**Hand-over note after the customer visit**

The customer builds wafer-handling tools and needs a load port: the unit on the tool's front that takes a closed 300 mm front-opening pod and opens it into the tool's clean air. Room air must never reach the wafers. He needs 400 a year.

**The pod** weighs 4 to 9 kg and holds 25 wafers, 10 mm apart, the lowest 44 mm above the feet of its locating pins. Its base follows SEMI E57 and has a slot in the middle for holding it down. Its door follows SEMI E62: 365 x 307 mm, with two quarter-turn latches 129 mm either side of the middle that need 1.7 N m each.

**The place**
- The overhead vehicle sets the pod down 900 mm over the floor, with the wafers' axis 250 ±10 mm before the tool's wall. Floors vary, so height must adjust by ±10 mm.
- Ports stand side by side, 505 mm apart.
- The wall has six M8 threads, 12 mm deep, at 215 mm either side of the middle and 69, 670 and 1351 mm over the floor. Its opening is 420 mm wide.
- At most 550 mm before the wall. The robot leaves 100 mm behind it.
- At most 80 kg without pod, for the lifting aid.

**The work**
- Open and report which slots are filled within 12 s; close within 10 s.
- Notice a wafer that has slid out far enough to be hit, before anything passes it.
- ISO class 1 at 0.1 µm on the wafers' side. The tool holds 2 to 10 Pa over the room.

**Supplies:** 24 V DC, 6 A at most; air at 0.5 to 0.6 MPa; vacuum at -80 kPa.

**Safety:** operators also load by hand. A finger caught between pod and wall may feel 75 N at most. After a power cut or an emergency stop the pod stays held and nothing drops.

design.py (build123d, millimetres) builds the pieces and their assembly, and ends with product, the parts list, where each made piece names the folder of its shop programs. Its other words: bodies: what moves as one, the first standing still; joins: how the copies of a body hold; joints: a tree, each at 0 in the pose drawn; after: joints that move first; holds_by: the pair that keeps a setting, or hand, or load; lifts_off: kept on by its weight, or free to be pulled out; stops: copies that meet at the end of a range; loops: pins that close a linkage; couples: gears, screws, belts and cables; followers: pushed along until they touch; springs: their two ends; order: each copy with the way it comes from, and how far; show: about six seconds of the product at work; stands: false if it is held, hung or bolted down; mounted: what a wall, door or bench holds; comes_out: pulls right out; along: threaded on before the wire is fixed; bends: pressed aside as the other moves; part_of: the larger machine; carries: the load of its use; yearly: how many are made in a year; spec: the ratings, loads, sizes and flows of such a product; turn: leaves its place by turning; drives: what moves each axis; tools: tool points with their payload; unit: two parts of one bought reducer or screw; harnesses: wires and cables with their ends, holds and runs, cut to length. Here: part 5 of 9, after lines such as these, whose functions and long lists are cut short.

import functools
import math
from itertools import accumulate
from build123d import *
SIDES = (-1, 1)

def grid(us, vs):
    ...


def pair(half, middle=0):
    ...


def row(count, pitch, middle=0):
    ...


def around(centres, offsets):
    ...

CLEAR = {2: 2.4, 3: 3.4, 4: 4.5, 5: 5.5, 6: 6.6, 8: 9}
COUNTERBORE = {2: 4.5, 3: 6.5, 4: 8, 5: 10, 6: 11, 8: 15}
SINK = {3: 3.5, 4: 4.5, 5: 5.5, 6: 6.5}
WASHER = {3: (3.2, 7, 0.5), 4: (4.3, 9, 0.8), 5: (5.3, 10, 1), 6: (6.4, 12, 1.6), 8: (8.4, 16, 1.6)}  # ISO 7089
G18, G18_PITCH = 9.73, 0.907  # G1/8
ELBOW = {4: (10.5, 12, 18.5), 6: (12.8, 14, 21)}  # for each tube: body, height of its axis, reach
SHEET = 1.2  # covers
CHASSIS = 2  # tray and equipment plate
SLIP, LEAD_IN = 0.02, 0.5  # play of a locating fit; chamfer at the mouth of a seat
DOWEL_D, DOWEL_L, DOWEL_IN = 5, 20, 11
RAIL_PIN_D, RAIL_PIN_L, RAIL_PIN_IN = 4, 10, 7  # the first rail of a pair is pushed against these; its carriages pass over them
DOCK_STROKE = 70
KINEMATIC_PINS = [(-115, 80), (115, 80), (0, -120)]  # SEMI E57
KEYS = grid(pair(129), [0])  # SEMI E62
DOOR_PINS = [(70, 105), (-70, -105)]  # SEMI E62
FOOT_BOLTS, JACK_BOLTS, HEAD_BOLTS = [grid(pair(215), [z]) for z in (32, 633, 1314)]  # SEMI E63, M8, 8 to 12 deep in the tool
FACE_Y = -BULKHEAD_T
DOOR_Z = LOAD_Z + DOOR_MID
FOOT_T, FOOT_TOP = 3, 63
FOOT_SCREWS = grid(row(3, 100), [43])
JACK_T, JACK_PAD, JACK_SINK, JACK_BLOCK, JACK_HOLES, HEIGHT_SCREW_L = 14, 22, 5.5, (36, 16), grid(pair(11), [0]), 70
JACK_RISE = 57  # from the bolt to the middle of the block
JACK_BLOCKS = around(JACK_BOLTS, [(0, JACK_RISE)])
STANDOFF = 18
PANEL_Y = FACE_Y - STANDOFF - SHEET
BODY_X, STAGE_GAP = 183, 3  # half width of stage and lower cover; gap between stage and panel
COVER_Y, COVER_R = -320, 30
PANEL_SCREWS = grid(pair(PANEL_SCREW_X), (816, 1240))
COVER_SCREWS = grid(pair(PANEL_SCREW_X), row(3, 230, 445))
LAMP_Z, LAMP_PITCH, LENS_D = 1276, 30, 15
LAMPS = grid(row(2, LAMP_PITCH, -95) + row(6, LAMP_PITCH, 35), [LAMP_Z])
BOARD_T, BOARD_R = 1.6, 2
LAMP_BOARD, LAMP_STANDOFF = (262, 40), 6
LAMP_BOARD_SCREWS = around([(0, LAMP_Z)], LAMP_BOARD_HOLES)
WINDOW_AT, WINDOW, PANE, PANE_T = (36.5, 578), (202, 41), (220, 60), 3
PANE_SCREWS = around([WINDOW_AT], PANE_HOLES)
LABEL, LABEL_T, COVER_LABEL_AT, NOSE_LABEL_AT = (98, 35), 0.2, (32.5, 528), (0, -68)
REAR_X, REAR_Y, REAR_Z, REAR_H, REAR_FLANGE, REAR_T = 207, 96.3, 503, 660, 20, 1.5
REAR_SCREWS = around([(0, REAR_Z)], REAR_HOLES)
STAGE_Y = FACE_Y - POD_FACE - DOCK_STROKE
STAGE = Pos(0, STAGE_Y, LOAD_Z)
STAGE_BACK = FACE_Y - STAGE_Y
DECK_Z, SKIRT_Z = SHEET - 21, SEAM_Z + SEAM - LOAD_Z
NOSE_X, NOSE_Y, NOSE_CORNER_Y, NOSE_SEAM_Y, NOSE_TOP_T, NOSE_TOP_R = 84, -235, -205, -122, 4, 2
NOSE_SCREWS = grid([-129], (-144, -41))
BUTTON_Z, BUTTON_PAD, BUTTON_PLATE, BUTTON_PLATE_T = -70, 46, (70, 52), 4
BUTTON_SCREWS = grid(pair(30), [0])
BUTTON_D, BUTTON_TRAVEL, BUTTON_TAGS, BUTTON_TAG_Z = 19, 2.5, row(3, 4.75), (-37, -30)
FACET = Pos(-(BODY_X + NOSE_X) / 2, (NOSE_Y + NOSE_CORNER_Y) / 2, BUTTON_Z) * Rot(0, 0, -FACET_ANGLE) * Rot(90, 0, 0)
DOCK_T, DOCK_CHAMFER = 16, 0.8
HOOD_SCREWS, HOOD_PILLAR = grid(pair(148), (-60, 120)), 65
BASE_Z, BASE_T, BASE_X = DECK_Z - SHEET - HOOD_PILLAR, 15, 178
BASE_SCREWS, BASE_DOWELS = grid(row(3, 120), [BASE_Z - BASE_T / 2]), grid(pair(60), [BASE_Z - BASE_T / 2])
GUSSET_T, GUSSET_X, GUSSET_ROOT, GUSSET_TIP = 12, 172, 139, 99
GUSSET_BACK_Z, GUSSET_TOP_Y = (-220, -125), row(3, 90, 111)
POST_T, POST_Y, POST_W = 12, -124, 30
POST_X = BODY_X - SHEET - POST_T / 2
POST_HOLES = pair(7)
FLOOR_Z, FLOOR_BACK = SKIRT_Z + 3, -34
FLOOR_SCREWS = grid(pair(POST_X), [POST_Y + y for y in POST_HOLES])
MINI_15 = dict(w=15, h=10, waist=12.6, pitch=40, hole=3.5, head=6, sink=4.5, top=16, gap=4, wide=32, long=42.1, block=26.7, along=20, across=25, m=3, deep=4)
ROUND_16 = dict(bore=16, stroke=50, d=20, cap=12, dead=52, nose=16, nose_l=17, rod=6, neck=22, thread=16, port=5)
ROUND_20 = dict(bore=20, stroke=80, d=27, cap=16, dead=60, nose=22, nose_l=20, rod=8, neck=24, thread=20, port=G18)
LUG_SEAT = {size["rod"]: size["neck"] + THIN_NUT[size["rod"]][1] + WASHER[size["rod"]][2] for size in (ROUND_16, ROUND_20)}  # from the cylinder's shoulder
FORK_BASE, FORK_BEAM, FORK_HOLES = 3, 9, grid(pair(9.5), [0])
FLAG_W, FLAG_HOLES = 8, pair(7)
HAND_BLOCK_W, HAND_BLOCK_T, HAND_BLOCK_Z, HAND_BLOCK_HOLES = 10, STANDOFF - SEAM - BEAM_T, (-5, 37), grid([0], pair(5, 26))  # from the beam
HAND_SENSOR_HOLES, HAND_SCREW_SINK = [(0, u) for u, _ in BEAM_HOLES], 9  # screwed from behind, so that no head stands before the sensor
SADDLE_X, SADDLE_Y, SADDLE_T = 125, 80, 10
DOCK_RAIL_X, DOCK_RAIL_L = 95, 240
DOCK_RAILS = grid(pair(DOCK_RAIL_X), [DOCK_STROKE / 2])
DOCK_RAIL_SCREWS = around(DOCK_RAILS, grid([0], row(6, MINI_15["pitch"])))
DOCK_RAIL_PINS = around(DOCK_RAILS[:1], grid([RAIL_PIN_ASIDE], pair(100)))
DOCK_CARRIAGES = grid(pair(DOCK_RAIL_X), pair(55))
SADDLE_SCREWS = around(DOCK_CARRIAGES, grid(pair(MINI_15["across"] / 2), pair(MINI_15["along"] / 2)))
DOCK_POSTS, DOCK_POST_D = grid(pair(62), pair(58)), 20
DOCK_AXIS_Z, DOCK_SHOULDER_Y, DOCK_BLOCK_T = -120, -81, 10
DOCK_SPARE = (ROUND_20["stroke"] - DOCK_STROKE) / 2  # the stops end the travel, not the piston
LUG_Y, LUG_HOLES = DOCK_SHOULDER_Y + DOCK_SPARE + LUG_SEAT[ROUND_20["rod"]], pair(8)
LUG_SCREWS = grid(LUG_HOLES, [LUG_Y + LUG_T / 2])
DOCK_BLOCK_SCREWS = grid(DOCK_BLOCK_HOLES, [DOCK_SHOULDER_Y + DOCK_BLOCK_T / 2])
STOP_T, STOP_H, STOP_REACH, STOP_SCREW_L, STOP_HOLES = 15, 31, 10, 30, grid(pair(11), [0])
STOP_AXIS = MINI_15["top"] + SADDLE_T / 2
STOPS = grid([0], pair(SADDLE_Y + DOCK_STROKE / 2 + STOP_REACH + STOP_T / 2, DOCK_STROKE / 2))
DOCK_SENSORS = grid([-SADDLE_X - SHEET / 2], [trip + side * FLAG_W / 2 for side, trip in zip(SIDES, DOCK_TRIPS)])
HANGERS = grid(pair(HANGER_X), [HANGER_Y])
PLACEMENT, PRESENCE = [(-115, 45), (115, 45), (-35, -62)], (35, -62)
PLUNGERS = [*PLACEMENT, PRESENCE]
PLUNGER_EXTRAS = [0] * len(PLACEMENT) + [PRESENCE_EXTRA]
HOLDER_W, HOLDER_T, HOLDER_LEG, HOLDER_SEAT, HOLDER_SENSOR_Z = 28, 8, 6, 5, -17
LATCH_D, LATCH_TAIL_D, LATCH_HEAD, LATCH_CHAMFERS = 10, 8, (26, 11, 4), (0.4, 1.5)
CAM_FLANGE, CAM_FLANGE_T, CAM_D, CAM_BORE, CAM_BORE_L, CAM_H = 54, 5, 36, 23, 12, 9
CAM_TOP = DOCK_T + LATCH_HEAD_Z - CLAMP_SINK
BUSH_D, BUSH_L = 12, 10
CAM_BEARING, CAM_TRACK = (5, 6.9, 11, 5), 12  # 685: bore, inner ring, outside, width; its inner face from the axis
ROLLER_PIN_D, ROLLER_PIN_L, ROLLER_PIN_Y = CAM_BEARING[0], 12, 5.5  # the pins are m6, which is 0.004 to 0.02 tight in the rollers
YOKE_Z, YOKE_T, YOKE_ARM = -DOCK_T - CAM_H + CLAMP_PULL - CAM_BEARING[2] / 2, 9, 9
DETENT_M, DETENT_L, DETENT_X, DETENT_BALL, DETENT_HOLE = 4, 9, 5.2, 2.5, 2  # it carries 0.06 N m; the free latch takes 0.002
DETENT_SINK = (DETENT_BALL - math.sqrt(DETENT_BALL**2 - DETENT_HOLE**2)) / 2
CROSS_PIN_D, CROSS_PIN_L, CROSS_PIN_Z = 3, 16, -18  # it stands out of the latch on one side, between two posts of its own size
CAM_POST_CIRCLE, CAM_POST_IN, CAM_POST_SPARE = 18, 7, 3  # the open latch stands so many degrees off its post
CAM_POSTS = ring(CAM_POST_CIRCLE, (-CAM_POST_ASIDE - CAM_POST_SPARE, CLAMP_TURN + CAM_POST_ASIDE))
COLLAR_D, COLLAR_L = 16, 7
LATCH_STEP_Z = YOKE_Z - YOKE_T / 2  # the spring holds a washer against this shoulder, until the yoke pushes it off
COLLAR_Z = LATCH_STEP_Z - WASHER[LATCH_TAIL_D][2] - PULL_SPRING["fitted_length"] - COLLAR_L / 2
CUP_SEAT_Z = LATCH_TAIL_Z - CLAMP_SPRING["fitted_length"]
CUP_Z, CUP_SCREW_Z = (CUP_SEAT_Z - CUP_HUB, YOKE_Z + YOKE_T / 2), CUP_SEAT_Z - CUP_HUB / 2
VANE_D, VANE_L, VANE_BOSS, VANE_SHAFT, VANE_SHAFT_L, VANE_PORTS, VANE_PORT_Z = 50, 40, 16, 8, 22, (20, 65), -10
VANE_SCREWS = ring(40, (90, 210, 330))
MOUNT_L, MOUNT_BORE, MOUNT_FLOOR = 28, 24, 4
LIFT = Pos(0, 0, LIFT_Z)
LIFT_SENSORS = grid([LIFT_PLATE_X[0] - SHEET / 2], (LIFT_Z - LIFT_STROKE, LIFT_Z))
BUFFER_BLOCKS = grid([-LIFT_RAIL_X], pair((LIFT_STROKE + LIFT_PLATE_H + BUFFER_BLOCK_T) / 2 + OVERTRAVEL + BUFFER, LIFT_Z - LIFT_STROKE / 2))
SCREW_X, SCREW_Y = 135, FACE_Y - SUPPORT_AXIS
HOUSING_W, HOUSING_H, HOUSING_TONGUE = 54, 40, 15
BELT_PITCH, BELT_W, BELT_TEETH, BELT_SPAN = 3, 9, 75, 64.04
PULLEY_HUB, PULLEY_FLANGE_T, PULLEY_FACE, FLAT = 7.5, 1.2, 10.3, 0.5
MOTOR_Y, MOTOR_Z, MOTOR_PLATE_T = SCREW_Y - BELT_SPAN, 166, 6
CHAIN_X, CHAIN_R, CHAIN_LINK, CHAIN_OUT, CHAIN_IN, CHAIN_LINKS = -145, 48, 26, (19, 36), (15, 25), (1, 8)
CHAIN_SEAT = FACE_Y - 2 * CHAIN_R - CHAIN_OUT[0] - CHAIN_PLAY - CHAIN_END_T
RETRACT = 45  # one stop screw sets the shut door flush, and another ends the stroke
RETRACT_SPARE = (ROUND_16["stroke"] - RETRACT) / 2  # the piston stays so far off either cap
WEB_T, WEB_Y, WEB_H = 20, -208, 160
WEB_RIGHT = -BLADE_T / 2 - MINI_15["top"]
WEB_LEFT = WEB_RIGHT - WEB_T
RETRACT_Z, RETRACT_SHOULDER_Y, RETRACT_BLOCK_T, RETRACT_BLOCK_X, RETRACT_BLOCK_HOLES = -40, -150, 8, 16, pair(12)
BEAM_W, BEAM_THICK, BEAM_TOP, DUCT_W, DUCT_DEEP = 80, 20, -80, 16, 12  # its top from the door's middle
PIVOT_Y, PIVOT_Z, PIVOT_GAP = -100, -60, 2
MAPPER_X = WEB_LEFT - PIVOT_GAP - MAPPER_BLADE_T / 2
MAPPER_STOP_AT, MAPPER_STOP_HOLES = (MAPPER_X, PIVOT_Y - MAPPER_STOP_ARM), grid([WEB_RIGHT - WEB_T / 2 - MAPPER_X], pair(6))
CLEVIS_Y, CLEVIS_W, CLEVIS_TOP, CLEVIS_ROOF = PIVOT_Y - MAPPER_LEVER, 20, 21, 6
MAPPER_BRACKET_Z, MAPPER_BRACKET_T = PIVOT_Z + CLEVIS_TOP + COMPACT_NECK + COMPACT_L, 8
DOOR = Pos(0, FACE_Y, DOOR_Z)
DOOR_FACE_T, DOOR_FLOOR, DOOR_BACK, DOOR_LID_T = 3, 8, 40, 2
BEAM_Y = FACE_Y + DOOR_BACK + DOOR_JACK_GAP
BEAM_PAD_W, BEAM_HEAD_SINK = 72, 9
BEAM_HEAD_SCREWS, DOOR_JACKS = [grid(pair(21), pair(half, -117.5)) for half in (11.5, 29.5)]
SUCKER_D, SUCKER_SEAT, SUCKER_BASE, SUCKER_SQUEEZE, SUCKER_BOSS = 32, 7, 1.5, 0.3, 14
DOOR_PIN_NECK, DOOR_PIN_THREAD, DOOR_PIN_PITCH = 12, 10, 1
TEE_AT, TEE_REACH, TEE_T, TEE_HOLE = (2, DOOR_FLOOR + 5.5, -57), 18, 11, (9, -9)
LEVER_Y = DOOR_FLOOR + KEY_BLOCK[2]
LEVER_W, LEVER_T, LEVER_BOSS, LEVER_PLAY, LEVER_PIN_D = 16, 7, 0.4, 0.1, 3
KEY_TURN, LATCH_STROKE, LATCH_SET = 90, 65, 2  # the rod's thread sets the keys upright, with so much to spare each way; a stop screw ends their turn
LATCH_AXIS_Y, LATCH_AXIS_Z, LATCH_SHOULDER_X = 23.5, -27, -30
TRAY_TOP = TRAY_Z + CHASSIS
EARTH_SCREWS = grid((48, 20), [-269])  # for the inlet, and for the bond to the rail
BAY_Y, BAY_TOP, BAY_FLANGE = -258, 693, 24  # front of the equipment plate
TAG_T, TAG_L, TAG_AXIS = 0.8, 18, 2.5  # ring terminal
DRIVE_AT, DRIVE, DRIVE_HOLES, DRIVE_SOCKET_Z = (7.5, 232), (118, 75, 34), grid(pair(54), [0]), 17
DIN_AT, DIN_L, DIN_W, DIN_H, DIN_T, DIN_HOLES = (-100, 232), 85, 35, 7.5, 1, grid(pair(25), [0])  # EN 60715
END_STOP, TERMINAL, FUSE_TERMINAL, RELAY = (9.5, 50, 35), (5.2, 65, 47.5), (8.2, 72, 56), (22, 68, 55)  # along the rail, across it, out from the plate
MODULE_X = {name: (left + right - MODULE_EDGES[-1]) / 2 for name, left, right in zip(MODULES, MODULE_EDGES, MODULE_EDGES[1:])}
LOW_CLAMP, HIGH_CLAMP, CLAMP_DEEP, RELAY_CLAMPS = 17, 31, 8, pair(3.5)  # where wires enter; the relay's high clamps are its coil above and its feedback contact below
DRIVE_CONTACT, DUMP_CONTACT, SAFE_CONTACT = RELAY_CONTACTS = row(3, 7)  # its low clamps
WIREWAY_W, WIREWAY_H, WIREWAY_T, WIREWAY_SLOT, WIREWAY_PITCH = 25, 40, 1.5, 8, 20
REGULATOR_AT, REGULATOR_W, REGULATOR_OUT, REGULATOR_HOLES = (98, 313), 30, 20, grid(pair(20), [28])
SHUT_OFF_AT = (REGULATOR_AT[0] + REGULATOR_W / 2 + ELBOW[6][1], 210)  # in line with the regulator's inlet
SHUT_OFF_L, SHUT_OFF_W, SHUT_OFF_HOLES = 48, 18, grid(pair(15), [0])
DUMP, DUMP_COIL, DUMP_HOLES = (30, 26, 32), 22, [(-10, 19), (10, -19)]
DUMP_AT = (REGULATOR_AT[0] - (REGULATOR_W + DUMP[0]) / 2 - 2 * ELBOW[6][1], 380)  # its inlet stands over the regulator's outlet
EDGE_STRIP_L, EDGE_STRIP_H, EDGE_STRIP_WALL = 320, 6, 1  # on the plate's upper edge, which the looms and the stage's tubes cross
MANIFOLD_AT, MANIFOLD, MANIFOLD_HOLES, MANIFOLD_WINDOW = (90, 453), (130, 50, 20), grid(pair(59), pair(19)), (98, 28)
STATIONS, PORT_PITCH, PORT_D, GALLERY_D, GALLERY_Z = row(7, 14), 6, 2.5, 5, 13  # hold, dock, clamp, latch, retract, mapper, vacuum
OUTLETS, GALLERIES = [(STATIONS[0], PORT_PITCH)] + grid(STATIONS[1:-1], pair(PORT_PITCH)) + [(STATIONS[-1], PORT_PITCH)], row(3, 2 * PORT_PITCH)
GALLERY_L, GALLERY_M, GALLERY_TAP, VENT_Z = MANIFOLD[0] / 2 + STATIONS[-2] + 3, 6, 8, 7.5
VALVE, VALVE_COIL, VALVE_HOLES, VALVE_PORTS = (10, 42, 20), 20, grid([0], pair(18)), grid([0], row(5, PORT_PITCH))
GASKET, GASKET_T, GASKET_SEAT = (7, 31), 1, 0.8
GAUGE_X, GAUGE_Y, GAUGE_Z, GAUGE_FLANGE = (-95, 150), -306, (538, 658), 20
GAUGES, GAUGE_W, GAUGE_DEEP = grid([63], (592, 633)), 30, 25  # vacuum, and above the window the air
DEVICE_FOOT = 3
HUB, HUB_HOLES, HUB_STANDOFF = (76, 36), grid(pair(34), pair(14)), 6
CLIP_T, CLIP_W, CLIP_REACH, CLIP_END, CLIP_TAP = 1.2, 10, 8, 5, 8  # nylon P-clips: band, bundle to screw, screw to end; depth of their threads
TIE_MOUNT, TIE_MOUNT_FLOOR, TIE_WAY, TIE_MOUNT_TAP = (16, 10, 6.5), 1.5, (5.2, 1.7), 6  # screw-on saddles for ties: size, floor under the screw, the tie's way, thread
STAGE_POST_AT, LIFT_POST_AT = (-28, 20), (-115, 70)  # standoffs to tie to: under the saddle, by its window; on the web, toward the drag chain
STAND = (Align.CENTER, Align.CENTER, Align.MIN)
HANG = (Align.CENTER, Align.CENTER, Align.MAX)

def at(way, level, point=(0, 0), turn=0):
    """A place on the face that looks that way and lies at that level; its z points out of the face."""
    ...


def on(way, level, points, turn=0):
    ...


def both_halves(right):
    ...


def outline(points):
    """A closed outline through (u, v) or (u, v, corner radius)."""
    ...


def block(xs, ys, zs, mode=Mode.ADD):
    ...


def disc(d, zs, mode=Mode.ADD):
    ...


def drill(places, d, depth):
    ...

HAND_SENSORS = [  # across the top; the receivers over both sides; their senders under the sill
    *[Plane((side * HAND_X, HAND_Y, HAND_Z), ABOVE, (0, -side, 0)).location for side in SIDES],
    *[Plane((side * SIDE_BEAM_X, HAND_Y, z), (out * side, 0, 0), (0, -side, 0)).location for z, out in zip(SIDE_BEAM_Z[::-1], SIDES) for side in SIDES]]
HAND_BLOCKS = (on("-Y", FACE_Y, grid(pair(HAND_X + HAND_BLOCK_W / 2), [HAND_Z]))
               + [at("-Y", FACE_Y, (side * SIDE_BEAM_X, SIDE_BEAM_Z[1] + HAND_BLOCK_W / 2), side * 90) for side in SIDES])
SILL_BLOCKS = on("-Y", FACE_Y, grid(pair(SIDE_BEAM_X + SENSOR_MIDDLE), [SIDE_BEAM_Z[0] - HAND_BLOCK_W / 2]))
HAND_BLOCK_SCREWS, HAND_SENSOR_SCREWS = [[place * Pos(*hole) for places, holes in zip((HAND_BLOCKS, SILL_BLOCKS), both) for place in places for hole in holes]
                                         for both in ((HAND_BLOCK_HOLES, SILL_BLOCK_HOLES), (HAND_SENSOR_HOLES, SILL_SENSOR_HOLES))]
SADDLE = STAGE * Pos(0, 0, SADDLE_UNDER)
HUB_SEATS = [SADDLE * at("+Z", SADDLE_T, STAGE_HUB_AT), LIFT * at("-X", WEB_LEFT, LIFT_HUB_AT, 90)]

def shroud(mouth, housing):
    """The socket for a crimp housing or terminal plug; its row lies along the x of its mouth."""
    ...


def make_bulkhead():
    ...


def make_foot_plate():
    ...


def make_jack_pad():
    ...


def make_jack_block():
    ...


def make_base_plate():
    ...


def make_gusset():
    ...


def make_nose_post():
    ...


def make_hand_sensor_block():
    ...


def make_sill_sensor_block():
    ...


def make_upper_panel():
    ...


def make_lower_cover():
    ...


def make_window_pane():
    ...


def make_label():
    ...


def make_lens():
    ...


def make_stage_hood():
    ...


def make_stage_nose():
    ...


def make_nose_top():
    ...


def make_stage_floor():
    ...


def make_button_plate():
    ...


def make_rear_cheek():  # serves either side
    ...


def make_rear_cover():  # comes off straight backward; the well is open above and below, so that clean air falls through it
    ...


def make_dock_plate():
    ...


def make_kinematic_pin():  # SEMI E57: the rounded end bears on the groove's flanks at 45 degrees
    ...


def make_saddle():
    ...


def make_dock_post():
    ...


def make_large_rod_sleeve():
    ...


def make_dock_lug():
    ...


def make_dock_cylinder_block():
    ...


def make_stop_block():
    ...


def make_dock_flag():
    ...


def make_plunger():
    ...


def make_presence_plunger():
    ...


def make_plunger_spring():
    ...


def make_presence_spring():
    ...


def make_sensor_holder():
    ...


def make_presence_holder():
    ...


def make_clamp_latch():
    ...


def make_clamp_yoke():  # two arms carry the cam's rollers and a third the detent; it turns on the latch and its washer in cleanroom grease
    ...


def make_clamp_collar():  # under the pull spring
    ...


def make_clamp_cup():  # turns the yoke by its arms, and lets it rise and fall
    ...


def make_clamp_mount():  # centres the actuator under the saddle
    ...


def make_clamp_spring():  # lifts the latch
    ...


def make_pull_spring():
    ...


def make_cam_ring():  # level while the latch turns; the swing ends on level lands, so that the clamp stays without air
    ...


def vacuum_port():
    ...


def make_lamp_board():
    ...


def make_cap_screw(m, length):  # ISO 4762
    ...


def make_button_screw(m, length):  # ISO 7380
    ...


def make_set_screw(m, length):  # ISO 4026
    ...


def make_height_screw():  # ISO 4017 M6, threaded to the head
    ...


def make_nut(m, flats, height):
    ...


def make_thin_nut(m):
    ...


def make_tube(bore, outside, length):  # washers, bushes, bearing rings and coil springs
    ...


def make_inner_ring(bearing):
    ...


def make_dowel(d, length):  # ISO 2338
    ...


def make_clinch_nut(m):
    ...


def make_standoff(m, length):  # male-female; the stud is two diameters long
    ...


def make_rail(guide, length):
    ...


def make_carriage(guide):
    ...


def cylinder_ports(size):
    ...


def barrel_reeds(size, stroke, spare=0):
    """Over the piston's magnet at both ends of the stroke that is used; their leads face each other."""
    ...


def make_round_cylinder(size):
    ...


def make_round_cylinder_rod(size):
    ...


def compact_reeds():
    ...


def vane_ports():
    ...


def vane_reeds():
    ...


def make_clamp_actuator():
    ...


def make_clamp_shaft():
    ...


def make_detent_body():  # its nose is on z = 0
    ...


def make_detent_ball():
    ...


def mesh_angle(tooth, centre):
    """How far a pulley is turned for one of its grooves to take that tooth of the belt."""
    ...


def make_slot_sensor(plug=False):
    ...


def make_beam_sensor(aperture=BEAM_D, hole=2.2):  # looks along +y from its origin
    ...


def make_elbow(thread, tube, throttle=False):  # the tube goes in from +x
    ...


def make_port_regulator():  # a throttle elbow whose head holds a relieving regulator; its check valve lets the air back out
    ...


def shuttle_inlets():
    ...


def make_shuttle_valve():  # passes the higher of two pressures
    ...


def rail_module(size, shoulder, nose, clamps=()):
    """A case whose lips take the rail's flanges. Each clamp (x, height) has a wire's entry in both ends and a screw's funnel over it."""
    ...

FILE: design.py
def make_rail_stop():
    with BuildPart() as stop:
        rail_module(END_STOP, 22, 30)
        drill([at("+Z", END_STOP[2])], 6, 12)  # its clamping screw
    return stop.part


@functools.cache
def make_rail_terminal():
    with BuildPart() as terminal:
        rail_module(TERMINAL, 38, 48, grid([0], (LOW_CLAMP, HIGH_CLAMP)))
    return terminal.part


@functools.cache
def make_fuse_terminal():
    width, _, height = FUSE_TERMINAL
    with BuildPart() as terminal:
        rail_module(FUSE_TERMINAL, 40, 42, [(0, HIGH_CLAMP)])
        block(pair(width / 2), (0, 30), (height - 4, height - 2))  # grip of the lever that swings the fuse out
    return terminal.part


def make_interlock_relay():
    with BuildPart() as relay:
        rail_module(RELAY, 36, 40, grid(RELAY_CONTACTS, [LOW_CLAMP]) + grid(RELAY_CLAMPS, [HIGH_CLAMP]))
        for side in SIDES:  # the relay is narrower than its socket
            block((side * 6.5, side * RELAY[0] / 2), pair(20), (36, RELAY[2]), Mode.SUBTRACT)
    return relay.part


def wireway_slots(length, middle=0):
    return row(length // WIREWAY_PITCH, WIREWAY_PITCH, middle)


def wireway_bead():
    """The right half of the rim that the lid snaps over."""
    x, z = WIREWAY_W / 2 - 1.2, WIREWAY_H - WIREWAY_T
    return [(x - 0.5, z - 1.5), (x, z - 1.5), (x, z)]


def make_wireway(length, holes, junction=0):
    half, (neck, _), top = WIREWAY_W / 2, wireway_bead()[0], WIREWAY_H - WIREWAY_T
    with BuildPart() as duct:
        with BuildSketch(Plane.YZ):
            add(outline(both_halves([(half, 0), (half, top - 5.5), (neck, top - 3.5), *wireway_bead(), (neck - 1.3, top), (neck - 1.3, top - 4), (half - WIREWAY_T, top - 6), (half - WIREWAY_T, WIREWAY_T)])))
        extrude(amount=length / 2, both=True)
        with Locations(*on("+Z", 3, grid(wireway_slots(length), [0]))):
            Box(WIREWAY_SLOT, WIREWAY_W, WIREWAY_H, align=STAND, mode=Mode.SUBTRACT)
        if junction:  # fingers broken out where the riser meets it
            block((-length / 2, junction - length / 2), pair(half), (3, WIREWAY_H), Mode.SUBTRACT)
        drill(on("-Z", 0, grid(holes, [0])), CLEAR[4], WIREWAY_T)
    return duct.part


def make_wireway_lid(length):
    half, skirt = WIREWAY_W / 2, WIREWAY_H - 4.5
    with BuildPart() as lid:
        with BuildSketch(Plane.YZ):
            add(outline(both_halves([(half, WIREWAY_H, 1), (half, skirt), (wireway_bead()[1][0], skirt), *wireway_bead()])))
        extrude(amount=length / 2, both=True)
    return lid.part


def regulator_ports():
    """Inlet, outlet and gauge port."""
    half = REGULATOR_W / 2
    return [at("+X", half, (0, REGULATOR_OUT), -90), at("-X", -half, (0, REGULATOR_OUT), 90), at("+Z", REGULATOR_OUT + half)]


def make_regulator():
    with BuildPart() as regulator:
        block(pair(26), (-10, 35), (0, DEVICE_FOOT))
        block(pair(REGULATOR_W / 2), pair(13), (DEVICE_FOOT, REGULATOR_OUT + REGULATOR_W / 2))
        with Locations(at("-Y", -13, (0, REGULATOR_OUT))):  # bowl and drain
            Cylinder(14, 60, align=STAND)
            Cylinder(4, 72, align=STAND)
        with Locations(at("+Y", 13, (0, REGULATOR_OUT))):  # knob
            Cylinder(12, 42, align=STAND)
        drill(on("+Z", DEVICE_FOOT, REGULATOR_HOLES), CLEAR[4], DEVICE_FOOT)
        drill(regulator_ports()[:2], G18, 7)
        drill(regulator_ports()[2:], 5, 5)
        drill(regulator_ports()[:1], 4, REGULATOR_W)
        drill(regulator_ports()[2:], PORT_D, REGULATOR_W / 2)
    return regulator.part


def shut_off_mouths():
    """Inlet and outlet."""
    return [at(way, side * SHUT_OFF_L / 2, (0, REGULATOR_OUT)) for way, side in (("-Y", -1), ("+Y", 1))]


def make_shut_off_valve():
    top = REGULATOR_OUT + 12
    with BuildPart() as valve:
        with BuildSketch():
            SlotCenterToCenter(math.dist(*SHUT_OFF_HOLES), 11)
        extrude(amount=DEVICE_FOOT)
        disc(SHUT_OFF_W, (0, top))
        with Locations(at("+Y", 0, (0, REGULATOR_OUT))):
            Cylinder(ELBOW[6][0] / 2, SHUT_OFF_L)
        disc(SHUT_OFF_W - 2, (top, top + 3))
        with BuildSketch(Plane.XY.offset(top + 3)):  # knob
            SlotOverall(SHUT_OFF_W + 6, 6, rotation=90)
        extrude(amount=9)
        drill(on("+Z", DEVICE_FOOT, SHUT_OFF_HOLES), CLEAR[4], DEVICE_FOOT)
        drill(shut_off_mouths(), 6, 16)
        drill(shut_off_mouths()[:1], 4, SHUT_OFF_L)
    return valve.part


def dump_ports():
    """Inlet, outlet and exhaust."""
    width, length, _ = DUMP
    return [at("+X", width / 2, (0, REGULATOR_OUT), -90), at("-X", -width / 2, (0, REGULATOR_OUT), 90), at("-Y", -length / 2, (-5, REGULATOR_OUT))]


def dump_socket():
    return at("+Y", DUMP_COIL / 2 + 2, (0, DUMP[2] + DUMP_COIL / 2))


def make_dump_valve():
    width, length, height = DUMP
    with BuildPart() as valve:
        Box(width, length + 24, DEVICE_FOOT, align=STAND)
        Box(*DUMP, align=STAND)
        block(pair(DUMP_COIL / 2), pair(DUMP_COIL / 2), (height, height + DUMP_COIL))
        shroud(dump_socket(), "JST PH 2")
        drill(on("+Z", DEVICE_FOOT, DUMP_HOLES), CLEAR[4], DEVICE_FOOT)
        drill(dump_ports()[:2], G18, 7)
        drill(dump_ports()[:1], 4, width)
        drill(dump_ports()[2:], GALLERY_M, 6)
    return valve.part


def make_valve_gasket():
    with BuildPart() as gasket:
        with BuildSketch():
            RectangleRounded(*GASKET, 3)
        extrude(amount=-GASKET_T)
        drill(on("+Z", 0, VALVE_PORTS), PORT_D + 1, GASKET_T)
    return gasket.part


def valve_socket():  # one socket serves both coils
    return at("+Y", VALVE[1] / 2 + VALVE_COIL, (0, 16), 90)


@functools.cache
def make_valve(ports, coils=SIDES):
    width, length, height = VALVE
    with BuildPart() as valve:
        Box(*VALVE, align=STAND)
        for side in coils:
            block(pair(width / 2), (side * length / 2, side * (length / 2 + VALVE_COIL)), (1, height + 6))
        shroud(valve_socket(), f"JST PH {len(coils) + 1}")
        with BuildSketch():  # the gasket's seat, with room for it to spread
            RectangleRounded(GASKET[0] + 2, GASKET[1] + 1, 3)
        extrude(amount=GASKET_SEAT, mode=Mode.SUBTRACT)
        drill(on("-Z", 0, VALVE_PORTS[-ports:]), PORT_D, 6)
        drill(on("+Z", height, VALVE_HOLES), 2.2, height)
    return valve.part


@functools.cache
def make_pressure_switch():
    with BuildPart() as switch:
        Box(GAUGE_W + 4, GAUGE_W + 4, 4, align=STAND)
        Box(GAUGE_W, GAUGE_W, GAUGE_DEEP, align=HANG)
        with BuildSketch(Plane.XZ):  # barbs of the panel adapter
            add(outline(both_halves([(GAUGE_W / 2 - 0.1, -10), (GAUGE_W / 2 + 0.6, -SHEET)])))
        extrude(amount=5, both=True)
        block(pair(12), (-5, 12), (3.5, 4), Mode.SUBTRACT)  # display
        with Locations(*on("+Z", 4, grid(row(3, 9), [-11]))):
            Box(6, 4, 1, align=STAND)
        drill([at("-Z", -GAUGE_DEEP)], 5, 5)
    return switch.part


def make_button_body():
    with BuildPart() as body:
        disc(23, (0, 2))
        chamfer(body.edges().sort_by(Axis.Z)[-1], 0.8)
        disc(BUTTON_D, (-16, 0))
        disc(BUTTON_D - 2, (-30, 0))
        for x in BUTTON_TAGS:
            block(pair(0.25, x), pair(1.4), BUTTON_TAG_Z)
        disc(16.2, (-0.5 - BUTTON_TRAVEL, 2), Mode.SUBTRACT)
    return body.part


def make_button_cap():
    with BuildPart() as cap:
        disc(16, (-0.5, 5))
        fillet(cap.edges().sort_by(Axis.Z)[-1], 0.8)
    return cap.part


def make_suction_cup():  # its lip stands 1 proud of the door's face, and its hole seals on the pin
    hole, base = (DOOR_PIN_NECK - 0.4) / 2, SUCKER_BASE + SUCKER_SQUEEZE - SUCKER_SEAT
    with BuildPart() as cup:
        with BuildSketch(Plane.XZ):
            add(outline([(hole, -SUCKER_SEAT), (11, -SUCKER_SEAT), (SUCKER_D / 2, 1), (SUCKER_D / 2 - 0.8, 1), (10, base), (hole, base)]))
        revolve(axis=Axis.Z)
    return cup.part


def make_grommet(size, panel):
    hole, bore, lips = size
    with BuildPart() as grommet:
        disc(lips, (0, 2))
        disc(lips, (-panel - 2, -panel))
        fillet(grommet.edges().filter_by(GeomType.CIRCLE), 0.8)
        disc(hole, (-panel, 0))
        Hole(bore / 2)
    return grommet.part


@functools.cache
def make_clip(d):  # the bundle runs along y
    screw = d / 2 + CLIP_REACH
    with BuildPart() as clip:
        block((0, screw + CLIP_END), pair(CLIP_W / 2), (0, 2 * CLIP_T))
        fillet(clip.edges().filter_by(Axis.Z).group_by(Axis.X)[-1], 4)
        with Locations(at("+Y", 0, (0, d / 2 + CLIP_T))):
            Cylinder(d / 2 + CLIP_T, CLIP_W)
            Cylinder(d / 2, CLIP_W, mode=Mode.SUBTRACT)
        drill([at("-Z", 0, (screw, 0))], 4.4, 2 * CLIP_T)
    return clip.part


def make_edge_strip():  # the sheet's edge lies along x, at z = 0
    with BuildPart() as strip:
        block(pair(EDGE_STRIP_L / 2), pair(CHASSIS / 2 + EDGE_STRIP_WALL), (EDGE_STRIP_WALL - EDGE_STRIP_H, EDGE_STRIP_WALL))
        fillet(strip.edges().filter_by(Axis.X), 0.8)
        block(pair(EDGE_STRIP_L), pair(CHASSIS / 2), (-EDGE_STRIP_H, 0), Mode.SUBTRACT)
    return strip.part


def make_tie_mount():  # the bundle runs along y; the tie goes through along x, over the screw's head
    (length, width, height), (wide, high) = TIE_MOUNT, TIE_WAY
    with BuildPart() as mount:
        with BuildSketch():
            RectangleRounded(length, width, 2)
        extrude(amount=height)
        chamfer(mount.edges().group_by(Axis.Z)[-1], 0.4)
        block(pair(length), pair(wide / 2), (height - 1.3 - high, height - 1.3), Mode.SUBTRACT)
        drill([at("+Z", height)], COUNTERBORE[3], height - TIE_MOUNT_FLOOR)
        drill([at("+Z", height)], CLEAR[3], height)
    return mount.part


def make_ring_terminal():  # the wire goes in from +x
    with BuildPart() as tag:
        disc(8.5, (0, TAG_T))
        block((0, 9), pair(1.7), (0, TAG_T))
        Hole(WASHER[4][0] / 2)
        with Locations(at("+X", TAG_L, (0, TAG_AXIS))):
            Cylinder(2.4, 10.5, align=HANG)
        drill([at("+X", TAG_L, (0, TAG_AXIS))], 2.6, 9)
    return tag.part


def make_tee():  # run along x, branch toward -y, with a screw lug
    with BuildPart() as tee:
        with Locations(*tee_mouths()):
            Cylinder(5, TEE_REACH - 4, align=HANG)
        Box(TEE_T, TEE_T, TEE_T)
        block((0, 13), (-13, 0), (TEE_T / 2 - DEVICE_FOOT, TEE_T / 2))
        drill([at("+Z", TEE_T / 2, TEE_HOLE)], CLEAR[3], DEVICE_FOOT)
        drill(tee_mouths(), 4, 14)
        drill(tee_mouths(), PORT_D, TEE_REACH + 1)
    return tee.part


def tee_mouths():
    return [at("-Y", -TEE_REACH), at("+X", TEE_REACH), at("-X", -TEE_REACH)]


# ---- Where the units sit
DOCK_CYLINDER = STAGE * at("+Y", DOCK_SHOULDER_Y, (0, DOCK_AXIS_Z), -90)
DOCK_THROTTLE, DOCK_SHUTTLE = [DOCK_CYLINDER * port * Rot(0, 0, turn) for port, turn in zip(cylinder_ports(ROUND_20), (90, 0))]
HOLD_THROTTLE, DOCK_REGULATOR = [DOCK_SHUTTLE * inlet for inlet in shuttle_inlets()]
DOCK_ROD = DOCK_CYLINDER * Pos(0, 0, DOCK_SPARE)
ACTUATOR = SADDLE * Pos(0, 0, -MOUNT_L)
CAM_ROLLERS = [STAGE * at(way, side * CAM_TRACK, (0, YOKE_Z)) for way, side in (("-Y", -1), ("+Y", 1))]
DETENT_SEAT = STAGE * Pos(LATCH_D / 2 - SLIP - DETENT_SINK + DETENT_BALL / 2, 0, YOKE_Z)
HOLDERS = [STAGE * place for place in on("+Z", -DOCK_T, PLUNGERS)]
SPRING_SEATS = [holder * Pos(0, 0, -HOLDER_SEAT - extra) for holder, extra in zip(HOLDERS, PLUNGER_EXTRAS)]
PLUNGER_SENSORS = [holder * at("+Y", -FORK_BEAM, (0, HOLDER_SENSOR_Z - extra)) for holder, extra in zip(HOLDERS, PLUNGER_EXTRAS)]
REAR_CHEEKS = [Pos(0, 0, REAR_Z) * Rot(0, turn, 0) for turn in (180, 0)]
STOP_BLOCKS = [STAGE * at("+Z", BASE_Z, point, turn) for point, turn in zip(STOPS, (0, 180))]
NOSE_POSTS = [STAGE * at("+Z", 0, (side * POST_X, POST_Y), turn) for side, turn in zip(SIDES, (180, 0))]
BUTTON = STAGE * FACET
TRAVEL_SENSORS = [STAGE * place for place in on("+Z", BASE_Z, DOCK_SENSORS)] + on("-Y", FACE_Y, LIFT_SENSORS)

BUFFERS = [Pos(x, FACE_Y, z) * Rot(0, turn, 0) for (x, z), turn in zip(BUFFER_BLOCKS, (0, 180))]
SCREW_AXIS = Pos(SCREW_X, SCREW_Y, 0) * Rot(0, 0, mesh_angle(64, 0) + 90)
MOTOR_AXIS = Pos(SCREW_X, MOTOR_Y, 0) * Rot(0, 0, mesh_angle(26, BELT_SPAN) - 90)
BALL_NUT = LIFT * Pos(SCREW_X, SCREW_Y, -HOUSING_H / 2)
MOTOR_PLATE = Pos(SCREW_X, MOTOR_Y, MOTOR_Z)
CHAIN_END = LIFT * at("+Y", CHAIN_SEAT, (CHAIN_X, 0))
RETRACT_CYLINDER = LIFT * at("+Y", RETRACT_SHOULDER_Y, (0, RETRACT_Z), -90)
RETRACT_ROD = RETRACT_CYLINDER * Pos(0, 0, RETRACT_SPARE)
RETRACT_PORTS = [RETRACT_CYLINDER * port * Rot(0, 0, -90) for port in cylinder_ports(ROUND_16)]
LATCH_CYLINDER = DOOR * at("+X", LATCH_SHOULDER_X, (LATCH_AXIS_Y, LATCH_AXIS_Z), -90)
LATCH_ROD_END = LATCH_CYLINDER * Pos(0, 0, LATCH_SET)
LATCH_THROTTLES = [LATCH_CYLINDER * port * Rot(0, 0, turn) for port, turn in zip(cylinder_ports(ROUND_20), (90, -90))]
CUP_ELBOWS = [DOOR * at("+Y", SUCKER_BOSS, pin, turn) for pin, turn in zip(DOOR_PINS, (90, -90))]
BEAM_HEAD_SEATS = on("+Y", BEAM_Y + BEAM_THICK - BEAM_HEAD_SINK, around([(0, DOOR_Z)], BEAM_HEAD_SCREWS))
TEE = DOOR * Pos(*TEE_AT) * Rot(90, 0, 0)
LEVERS = [DOOR * place for place in on("-Y", LEVER_Y + LEVER_PLAY, KEYS, KEY_TURN / 2)]
KEY_BEARINGS = [DOOR * at(way, y, key) for key in KEYS for way, y in (("+Y", DOOR_FLOOR), ("-Y", LEVER_Y))]
PIVOT = LIFT * Pos(0, PIVOT_Y, PIVOT_Z)
PIVOT_BEARINGS = [PIVOT * at("+X", WEB_LEFT), PIVOT * at("-X", WEB_RIGHT)]
MAPPER_CYLINDER = LIFT * at("-Z", MAPPER_BRACKET_Z, (MAPPER_X, CLEVIS_Y), -90)
CLEVIS = LIFT * Pos(MAPPER_X, CLEVIS_Y, PIVOT_Z)
MAPPER_STOP = LIFT * Pos(*MAPPER_STOP_AT, -WEB_H / 2)
CLAMP_REEDS, MAPPER_REEDS, RETRACT_REEDS, LATCH_REEDS = [[unit * place for place in places] for unit, places in (
    (ACTUATOR, vane_reeds()), (MAPPER_CYLINDER, compact_reeds()), (RETRACT_CYLINDER, barrel_reeds(ROUND_16, RETRACT, RETRACT_SPARE)), (LATCH_CYLINDER, barrel_reeds(ROUND_20, LATCH_STROKE)))]
DOCK_REED = DOCK_CYLINDER * barrel_reeds(ROUND_20, DOCK_STROKE, DOCK_SPARE)[1]  # set to close 4 before the stop, when no finger fits the gap
REEDS = CLAMP_REEDS + MAPPER_REEDS + RETRACT_REEDS + LATCH_REEDS + [DOCK_REED]
JACKS = on("-Y", FACE_Y, JACK_BOLTS)
VALVE_BANK = at("-Y", BAY_Y, MANIFOLD_AT)
HOLD_OUTLET, *AIR_OUTLETS, VACUUM_OUTLET, VACUUM_INLET = [VALVE_BANK * place for place in on("-Z", 0, OUTLETS) + [vacuum_port()]]
SHUT_OFF, REGULATOR, DUMP_VALVE = on("-Y", BAY_Y, [SHUT_OFF_AT, REGULATOR_AT, DUMP_AT])
GALLERY_ENDS = [VALVE_BANK * place for place in on("-X", -MANIFOLD[0] / 2, grid(GALLERIES, [GALLERY_Z]))]
SUPPLY_LEAN = math.degrees(math.atan2(REGULATOR_OUT - GALLERY_Z, MANIFOLD_AT[1] - DUMP_AT[1]))  # these two elbows face each other, and the tube between them is straight
SUPPLY_ELBOW = GALLERY_ENDS[1] * Rot(0, 0, SUPPLY_LEAN - 90)
DUMP_ELBOWS = [DUMP_VALVE * port * Rot(0, 0, turn) for port, turn in zip(dump_ports(), (0, SUPPLY_LEAN))]
DIN_RAIL, SERVO_DRIVE = on("-Y", BAY_Y, [DIN_AT, DRIVE_AT])
EARTH_TAGS = [at("+Z", TRAY_TOP, point, turn) for point, turn in zip(EARTH_SCREWS, (0, 180))]
TIE_POSTS = [SADDLE * at("-Z", 0, STAGE_POST_AT), LIFT * at("-X", WEB_LEFT, LIFT_POST_AT)]
HUBS = [seat * Pos(0, 0, HUB_STANDOFF) for seat in HUB_SEATS]
ON_RAIL = {name: DIN_RAIL * Pos(x, 0, 0) for name, x in MODULE_X.items()}
SENSING_ELBOWS = [VALVE_BANK * at("+X", MANIFOLD[0] / 2, (PORT_PITCH, GALLERY_Z), 90), REGULATOR * regulator_ports()[2]] + on("+Y", GAUGE_Y + GAUGE_DEEP, GAUGES)


def each(frames, places):
    """Every place in every frame."""
    return [frame * place for frame in frames for place in places]


def placed(piece, places, frame=Pos()):
    return [frame * place * piece for place in places]


if __name__ == "__main__":
    lens, mini_carriage, dowel_pin, rail_pin = make_lens(), make_carriage(MINI_15), make_dowel(DOWEL_D, DOWEL_L), make_dowel(RAIL_PIN_D, RAIL_PIN_L)
    clamp_pin = make_dowel(CROSS_PIN_D, CROSS_PIN_L)
    assembly = Compound(children=[
        # frame
        Pos() * make_bulkhead(),  # Bulkhead-1
        Pos(0, FACE_Y, 0) * make_foot_plate(),  # Foot plate-1
        *placed(make_button_screw(5, 10), on("-Y", FACE_Y - FOOT_T, FOOT_SCREWS)),  # Foot plate screw
        *placed(make_tube(*WASHER[8]), on("-Y", FACE_Y, HEAD_BOLTS) + on("-Y", FACE_Y - FOOT_T, FOOT_BOLTS)),  # Wall washer
        *placed(make_cap_screw(8, 25), on("-Y", FACE_Y - WASHER[8][2], HEAD_BOLTS)),  # Wall bolt
        *placed(make_cap_screw(8, 30), on("-Y", FACE_Y - FOOT_T - WASHER[8][2], FOOT_BOLTS)),  # Foot bolt
        *placed(make_jack_pad(), JACKS),  # Jack pad
        *placed(make_cap_screw(8, 35), each(JACKS, [at("+Z", JACK_T - JACK_SINK)])),  # Jack bolt
        *placed(make_jack_block(), on("-Y", FACE_Y, JACK_BLOCKS)),  # Jack block
        *placed(make_cap_screw(5, 16), on("-Y", FACE_Y - JACK_T + SINK[5], around(JACK_BLOCKS, JACK_HOLES))),  # Jack block screw
        *placed(make_height_screw(), each(JACKS, [at("+Y", JACK_PAD / 2 + HEIGHT_SCREW_L, (0, JACK_T / 2))])),  # Height screw
        *placed(make_thin_nut(6), each(JACKS, [at("+Y", JACK_RISE + JACK_BLOCK[1] / 2, (0, JACK_T / 2))])),  # Height screw nut
        STAGE * make_base_plate(),  # Base plate-1
        *placed(dowel_pin, on("+Y", STAGE_BACK - DOWEL_IN, BASE_DOWELS), STAGE),  # Base dowel
        *placed(make_gusset(), on("+Z", 0, grid(pair(GUSSET_X), [0])), STAGE),  # Gusset
        *placed(make_cap_screw(6, 20), on("+Y", -STAGE_Y - SINK[6], BASE_SCREWS + grid(pair(GUSSET_X), GUSSET_BACK_Z)), STAGE),  # Base screw
        *placed(make_cap_screw(5, 20), on("+Z", BASE_Z - SINK[5], grid(pair(GUSSET_X), GUSSET_TOP_Y)), STAGE),  # Gusset screw
        *placed(make_nose_post(), NOSE_POSTS),  # Nose post
        *placed(make_cap_screw(5, 16), each(NOSE_POSTS, on("+X", POST_T / 2 - SINK[5], grid(POST_HOLES, [BASE_Z - BASE_T / 2])))),  # Nose post screw
        *placed(make_hand_sensor_block(), HAND_BLOCKS),  # Hand sensor block
        *placed(make_sill_sensor_block(), SILL_BLOCKS),  # Sill sensor block
        *placed(make_cap_screw(3, 16), each(HAND_BLOCK_SCREWS, [at("+Z", HAND_BLOCK_T - SINK[3])])),  # Hand block screw
        *placed(make_beam_sensor(hole=2), HAND_SENSORS),  # Hand sensor
        *placed(make_cap_screw(2, 8), each(HAND_SENSOR_SCREWS, [at("-Z", HAND_SCREW_SINK)])),  # Hand sensor screw
        # covers
        *placed(make_standoff(4, STANDOFF), on("-Y", FACE_Y, PANEL_SCREWS + COVER_SCREWS)),  # Panel standoff
        Pos(0, PANEL_Y, 0) * make_upper_panel(),  # Upper panel-1
        Pos() * make_lower_cover(),  # Lower cover-1
        *placed(make_button_screw(4, 8), on("-Y", PANEL_Y, PANEL_SCREWS + COVER_SCREWS)),  # Panel screw
        *placed(lens, on("-Y", PANEL_Y, LAMPS[:1] + LAMPS[6:])),  # Green lens
        at("-Y", PANEL_Y, LAMPS[1]) * lens,  # Blue lens-1
        *placed(lens, on("-Y", PANEL_Y, LAMPS[2:4])),  # Yellow lens
        at("-Y", PANEL_Y, LAMPS[4]) * lens,  # Amber lens-1
        at("-Y", PANEL_Y, LAMPS[5]) * lens,  # Red lens-1
        *placed(make_standoff(3, LAMP_STANDOFF), on("-Y", FACE_Y, LAMP_BOARD_SCREWS)),  # Lamp board standoff
        at("-Y", FACE_Y - LAMP_STANDOFF, (0, LAMP_Z)) * make_lamp_board(),  # Lamp board-1
        *placed(make_button_screw(3, 6), on("-Y", FACE_Y - LAMP_STANDOFF - BOARD_T, LAMP_BOARD_SCREWS)),  # Lamp board screw
        at("-Y", COVER_Y, WINDOW_AT) * make_window_pane(),  # Window pane-1
        *placed(make_clinch_nut(3), on("+Y", COVER_Y + SHEET, PANE_SCREWS)),  # Pane nut
        *placed(make_button_screw(3, 8), on("-Y", COVER_Y - PANE_T, PANE_SCREWS)),  # Pane screw
        *placed(make_label(), [at("-Y", COVER_Y, COVER_LABEL_AT), STAGE * at("-Y", NOSE_Y, NOSE_LABEL_AT)]),  # Label
        *placed(make_standoff(4, HOOD_PILLAR), on("+Z", BASE_Z, HOOD_SCREWS), STAGE),  # Hood standoff
        STAGE * make_stage_hood(),  # Stage hood-1
        *placed(make_button_screw(4, 8), on("+Z", DECK_Z, HOOD_SCREWS), STAGE),  # Hood screw
        STAGE * make_stage_nose(),  # Stage nose-1
        STAGE * Pos(0, 0, DECK_Z) * make_nose_top(),  # Nose top-1
        *placed(make_button_screw(3, 8), on("-X", -BODY_X, NOSE_SCREWS) + on("+X", BODY_X, NOSE_SCREWS), STAGE),  # Nose screw
        STAGE * Pos(0, 0, FLOOR_Z) * make_stage_floor(),  # Stage floor-1
        *placed(make_button_screw(4, 8), on("-Z", FLOOR_Z, FLOOR_SCREWS), STAGE),  # Stage floor screw
        BUTTON * make_button_plate(),  # Button plate-1
        *placed(make_button_screw(3, 6), on("+Z", 0, BUTTON_SCREWS), BUTTON),  # Button plate screw
        BUTTON * make_button_body(),  # Button body-1
        BUTTON * make_button_cap(),  # Button cap-1
        BUTTON * at("-Z", -SHEET - BUTTON_PLATE_T) * make_nut(BUTTON_D, 22, 3),  # Button nut-1
        *placed(make_rear_cheek(), REAR_CHEEKS),  # Rear cheek
        *placed(make_clinch_nut(4), on("+Y", REAR_T, REAR_SCREWS)),  # Rear cheek nut
        *placed(make_button_screw(4, 20), on("-Y", FACE_Y, REAR_SCREWS)),  # Rear cheek screw
        Pos(0, REAR_Y, REAR_Z) * make_rear_cover(),  # Rear cover-1
        *placed(make_clinch_nut(4), on("-Y", REAR_Y - REAR_T, REAR_SCREWS)),  # Rear cover nut
        *placed(make_button_screw(4, 6), on("+Y", REAR_Y + REAR_T, REAR_SCREWS)),  # Rear cover screw
        # dock slide
        *placed(make_rail(MINI_15, DOCK_RAIL_L), on("+Z", BASE_Z, DOCK_RAILS, 90), STAGE),  # Dock rail
        *placed(make_cap_screw(3, 12), on("+Z", BASE_Z + MINI_15["h"] - MINI_15["sink"], DOCK_RAIL_SCREWS), STAGE),  # Dock rail screw
        *placed(rail_pin, on("+Z", BASE_Z - RAIL_PIN_IN, DOCK_RAIL_PINS), STAGE),  # Dock rail pin
        *placed(mini_carriage, on("+Z", BASE_Z, DOCK_CARRIAGES, 90), STAGE),  # Dock carriage
        SADDLE * make_saddle(),  # Saddle-1
        *placed(make_cap_screw(3, 10), on("+Z", SADDLE_T - SINK[3], SADDLE_SCREWS), SADDLE),  # Saddle screw
        *placed(make_dock_post(), on("+Z", SADDLE_T, DOCK_POSTS), SADDLE),  # Dock post
        *placed(make_cap_screw(6, 20), on("-Z", 0, DOCK_POSTS), SADDLE),  # Dock post screw
        *placed(make_standoff(4, HOOD_PILLAR), on("-Z", 0, HANGERS), SADDLE),  # Hanger
        SADDLE * at("-X", -SADDLE_X, (0, SADDLE_T / 2), -90) * make_dock_flag(),  # Dock flag-1
        *placed(make_tube(*WASHER[3]), on("-X", -SADDLE_X - SHEET, grid(FLAG_HOLES, [SADDLE_T / 2])), SADDLE),  # Dock flag washer
        *placed(make_cap_screw(3, 8), on("-X", -SADDLE_X - SHEET - WASHER[3][2], grid(FLAG_HOLES, [SADDLE_T / 2])), SADDLE),  # Dock flag screw
        STAGE * Pos(0, LUG_Y, DOCK_AXIS_Z) * make_dock_lug(),  # Dock lug-1
        *placed(make_cap_screw(5, 16), on("+Z", SADDLE_T - SINK[5], LUG_SCREWS), SADDLE),  # Dock lug screw
        STAGE * Pos(0, DOCK_SHOULDER_Y, DOCK_AXIS_Z) * make_dock_cylinder_block(),  # Dock cylinder block-1
        *placed(make_cap_screw(5, 20), on("+Z", BASE_Z - SINK[5], DOCK_BLOCK_SCREWS), STAGE),  # Dock block screw
        DOCK_CYLINDER * make_round_cylinder(ROUND_20),  # Dock cylinder-1
        DOCK_CYLINDER * Pos(0, 0, DOCK_BLOCK_T) * make_thin_nut(ROUND_20["nose"]),  # Dock cylinder nut-1
        DOCK_ROD * make_round_cylinder_rod(ROUND_20),  # Dock rod-1
        DOCK_ROD * Pos(0, 0, ROUND_20["neck"]) * make_thin_nut(8),  # Dock rod nut-1
        DOCK_ROD * at("-Z", LUG_SEAT[8]) * make_tube(*WASHER[8]),  # Dock rod washer-1
        *placed(make_large_rod_sleeve(), each([DOCK_ROD, LATCH_ROD_END], [Pos(0, 0, LUG_SEAT[8])])),  # Large rod sleeve
        DOCK_THROTTLE * make_elbow(G18, 4, True),  # Dock throttle-1
        DOCK_SHUTTLE * make_shuttle_valve(),  # Shuttle valve-1
        DOCK_REGULATOR * make_port_regulator(),  # Dock regulator-1
        HOLD_THROTTLE * make_elbow(5, 4, True),  # Hold throttle-1
        *placed(make_stop_block(), STOP_BLOCKS),  # Stop block
        *placed(make_cap_screw(5, 35), each(STOP_BLOCKS, on("+Z", STOP_H - SINK[5], STOP_HOLES))),  # Stop block screw
        *placed(make_cap_screw(6, STOP_SCREW_L), each(STOP_BLOCKS, [at("-Y", STOP_T / 2 + STOP_REACH - STOP_SCREW_L, (0, STOP_AXIS))])),  # Stop screw
        *placed(make_thin_nut(6), each(STOP_BLOCKS, [at("-Y", -STOP_T / 2, (0, STOP_AXIS))])),  # Stop nut
        # dock plate and clamp
        STAGE * make_dock_plate(),  # Dock plate-1
        *placed(make_cap_screw(6, 20), on("+Z", -SINK[6], DOCK_POSTS), STAGE),  # Dock plate screw
        *placed(make_kinematic_pin(), on("+Z", 0, KINEMATIC_PINS), STAGE),  # Kinematic pin
        *placed(make_cap_screw(4, 10), on("-Z", SINK[4] - DOCK_T, KINEMATIC_PINS), STAGE),  # Kinematic pin screw
        *placed(make_plunger(), on("+Z", 0, PLACEMENT), STAGE),  # Plunger
        *placed(make_plunger_spring(), SPRING_SEATS[:-1]),  # Plunger spring
        *placed(make_sensor_holder(), HOLDERS[:-1]),  # Sensor holder
        STAGE * at("+Z", 0, PRESENCE) * make_presence_plunger(),  # Presence plunger-1
        SPRING_SEATS[-1] * make_presence_spring(),  # Presence spring-1
        HOLDERS[-1] * make_presence_holder(),  # Presence holder-1
        *placed(make_cap_screw(3, 10), each(HOLDERS, on("-Z", SINK[3] - HOLDER_T, FORK_HOLES))),  # Sensor holder screw
        *placed(make_slot_sensor(plug=True), PLUNGER_SENSORS),  # Plunger sensor
        *placed(make_cap_screw(3, 8), each(PLUNGER_SENSORS, on("+Z", FORK_BASE, FORK_HOLES))),  # Plunger sensor screw
        SADDLE * make_clamp_mount(),  # Clamp mount-1
        ACTUATOR * make_clamp_actuator(),  # Clamp actuator-1
        ACTUATOR * make_clamp_shaft(),  # Clamp shaft-1
        *placed(make_cap_screw(4, 40), on("+Z", SADDLE_T - SINK[4], VANE_SCREWS), SADDLE),  # Clamp actuator screw
        *placed(make_elbow(5, 4, True), vane_ports(), ACTUATOR),  # Throttle
        STAGE * make_clamp_cup(),  # Clamp cup-1
        STAGE * at("+X", VANE_SHAFT / 2 - FLAT + 6, (0, CUP_SCREW_Z)) * make_set_screw(4, 6),  # Clamp set screw-1
        STAGE * Pos(0, 0, CUP_SEAT_Z) * make_clamp_spring(),  # Clamp spring-1
        STAGE * at("-Z", CAM_TOP - DOCK_T - LEAD_IN) * make_tube(LATCH_D, BUSH_D, BUSH_L),  # Clamp bush-1
        STAGE * make_clamp_latch(),  # Clamp latch-1
        STAGE * at("+X", -LATCH_D / 2, (0, CROSS_PIN_Z)) * clamp_pin,  # Cross pin-1
        *placed(clamp_pin, on("-Z", CAM_BORE_L + CAM_POST_IN - CAM_H - DOCK_T, CAM_POSTS), STAGE),  # Cam post
        STAGE * at("-Z", LATCH_STEP_Z) * make_tube(*WASHER[LATCH_TAIL_D]),  # Clamp washer-1
        STAGE * Pos(0, 0, COLLAR_Z + COLLAR_L / 2) * make_pull_spring(),  # Pull spring-1
        STAGE * Pos(0, 0, COLLAR_Z) * make_clamp_collar(),  # Clamp collar-1
        STAGE * at("+X", -CROSS_PIN_L / 2, (0, COLLAR_Z)) * clamp_pin,  # Collar pin-1
        STAGE * Pos(0, 0, YOKE_Z) * make_clamp_yoke(),  # Clamp yoke-1
        STAGE * at("+X", DETENT_X, (0, YOKE_Z)) * make_detent_body(),  # Detent body-1
        DETENT_SEAT * make_detent_ball(),  # Detent ball-1

        *placed(make_dowel(ROLLER_PIN_D, ROLLER_PIN_L), each(CAM_ROLLERS, [Pos(0, 0, ROLLER_PIN_Y - CAM_TRACK)])),  # Roller pin
        *placed(make_inner_ring(CAM_BEARING), CAM_ROLLERS),  # Cam roller inner
        *placed(make_tube(CAM_BEARING[1] + 0.2, *CAM_BEARING[2:]), CAM_ROLLERS),  # Cam roller outer
        STAGE * Pos(0, 0, -DOCK_T) * make_cam_ring(),  # Cam ring-1
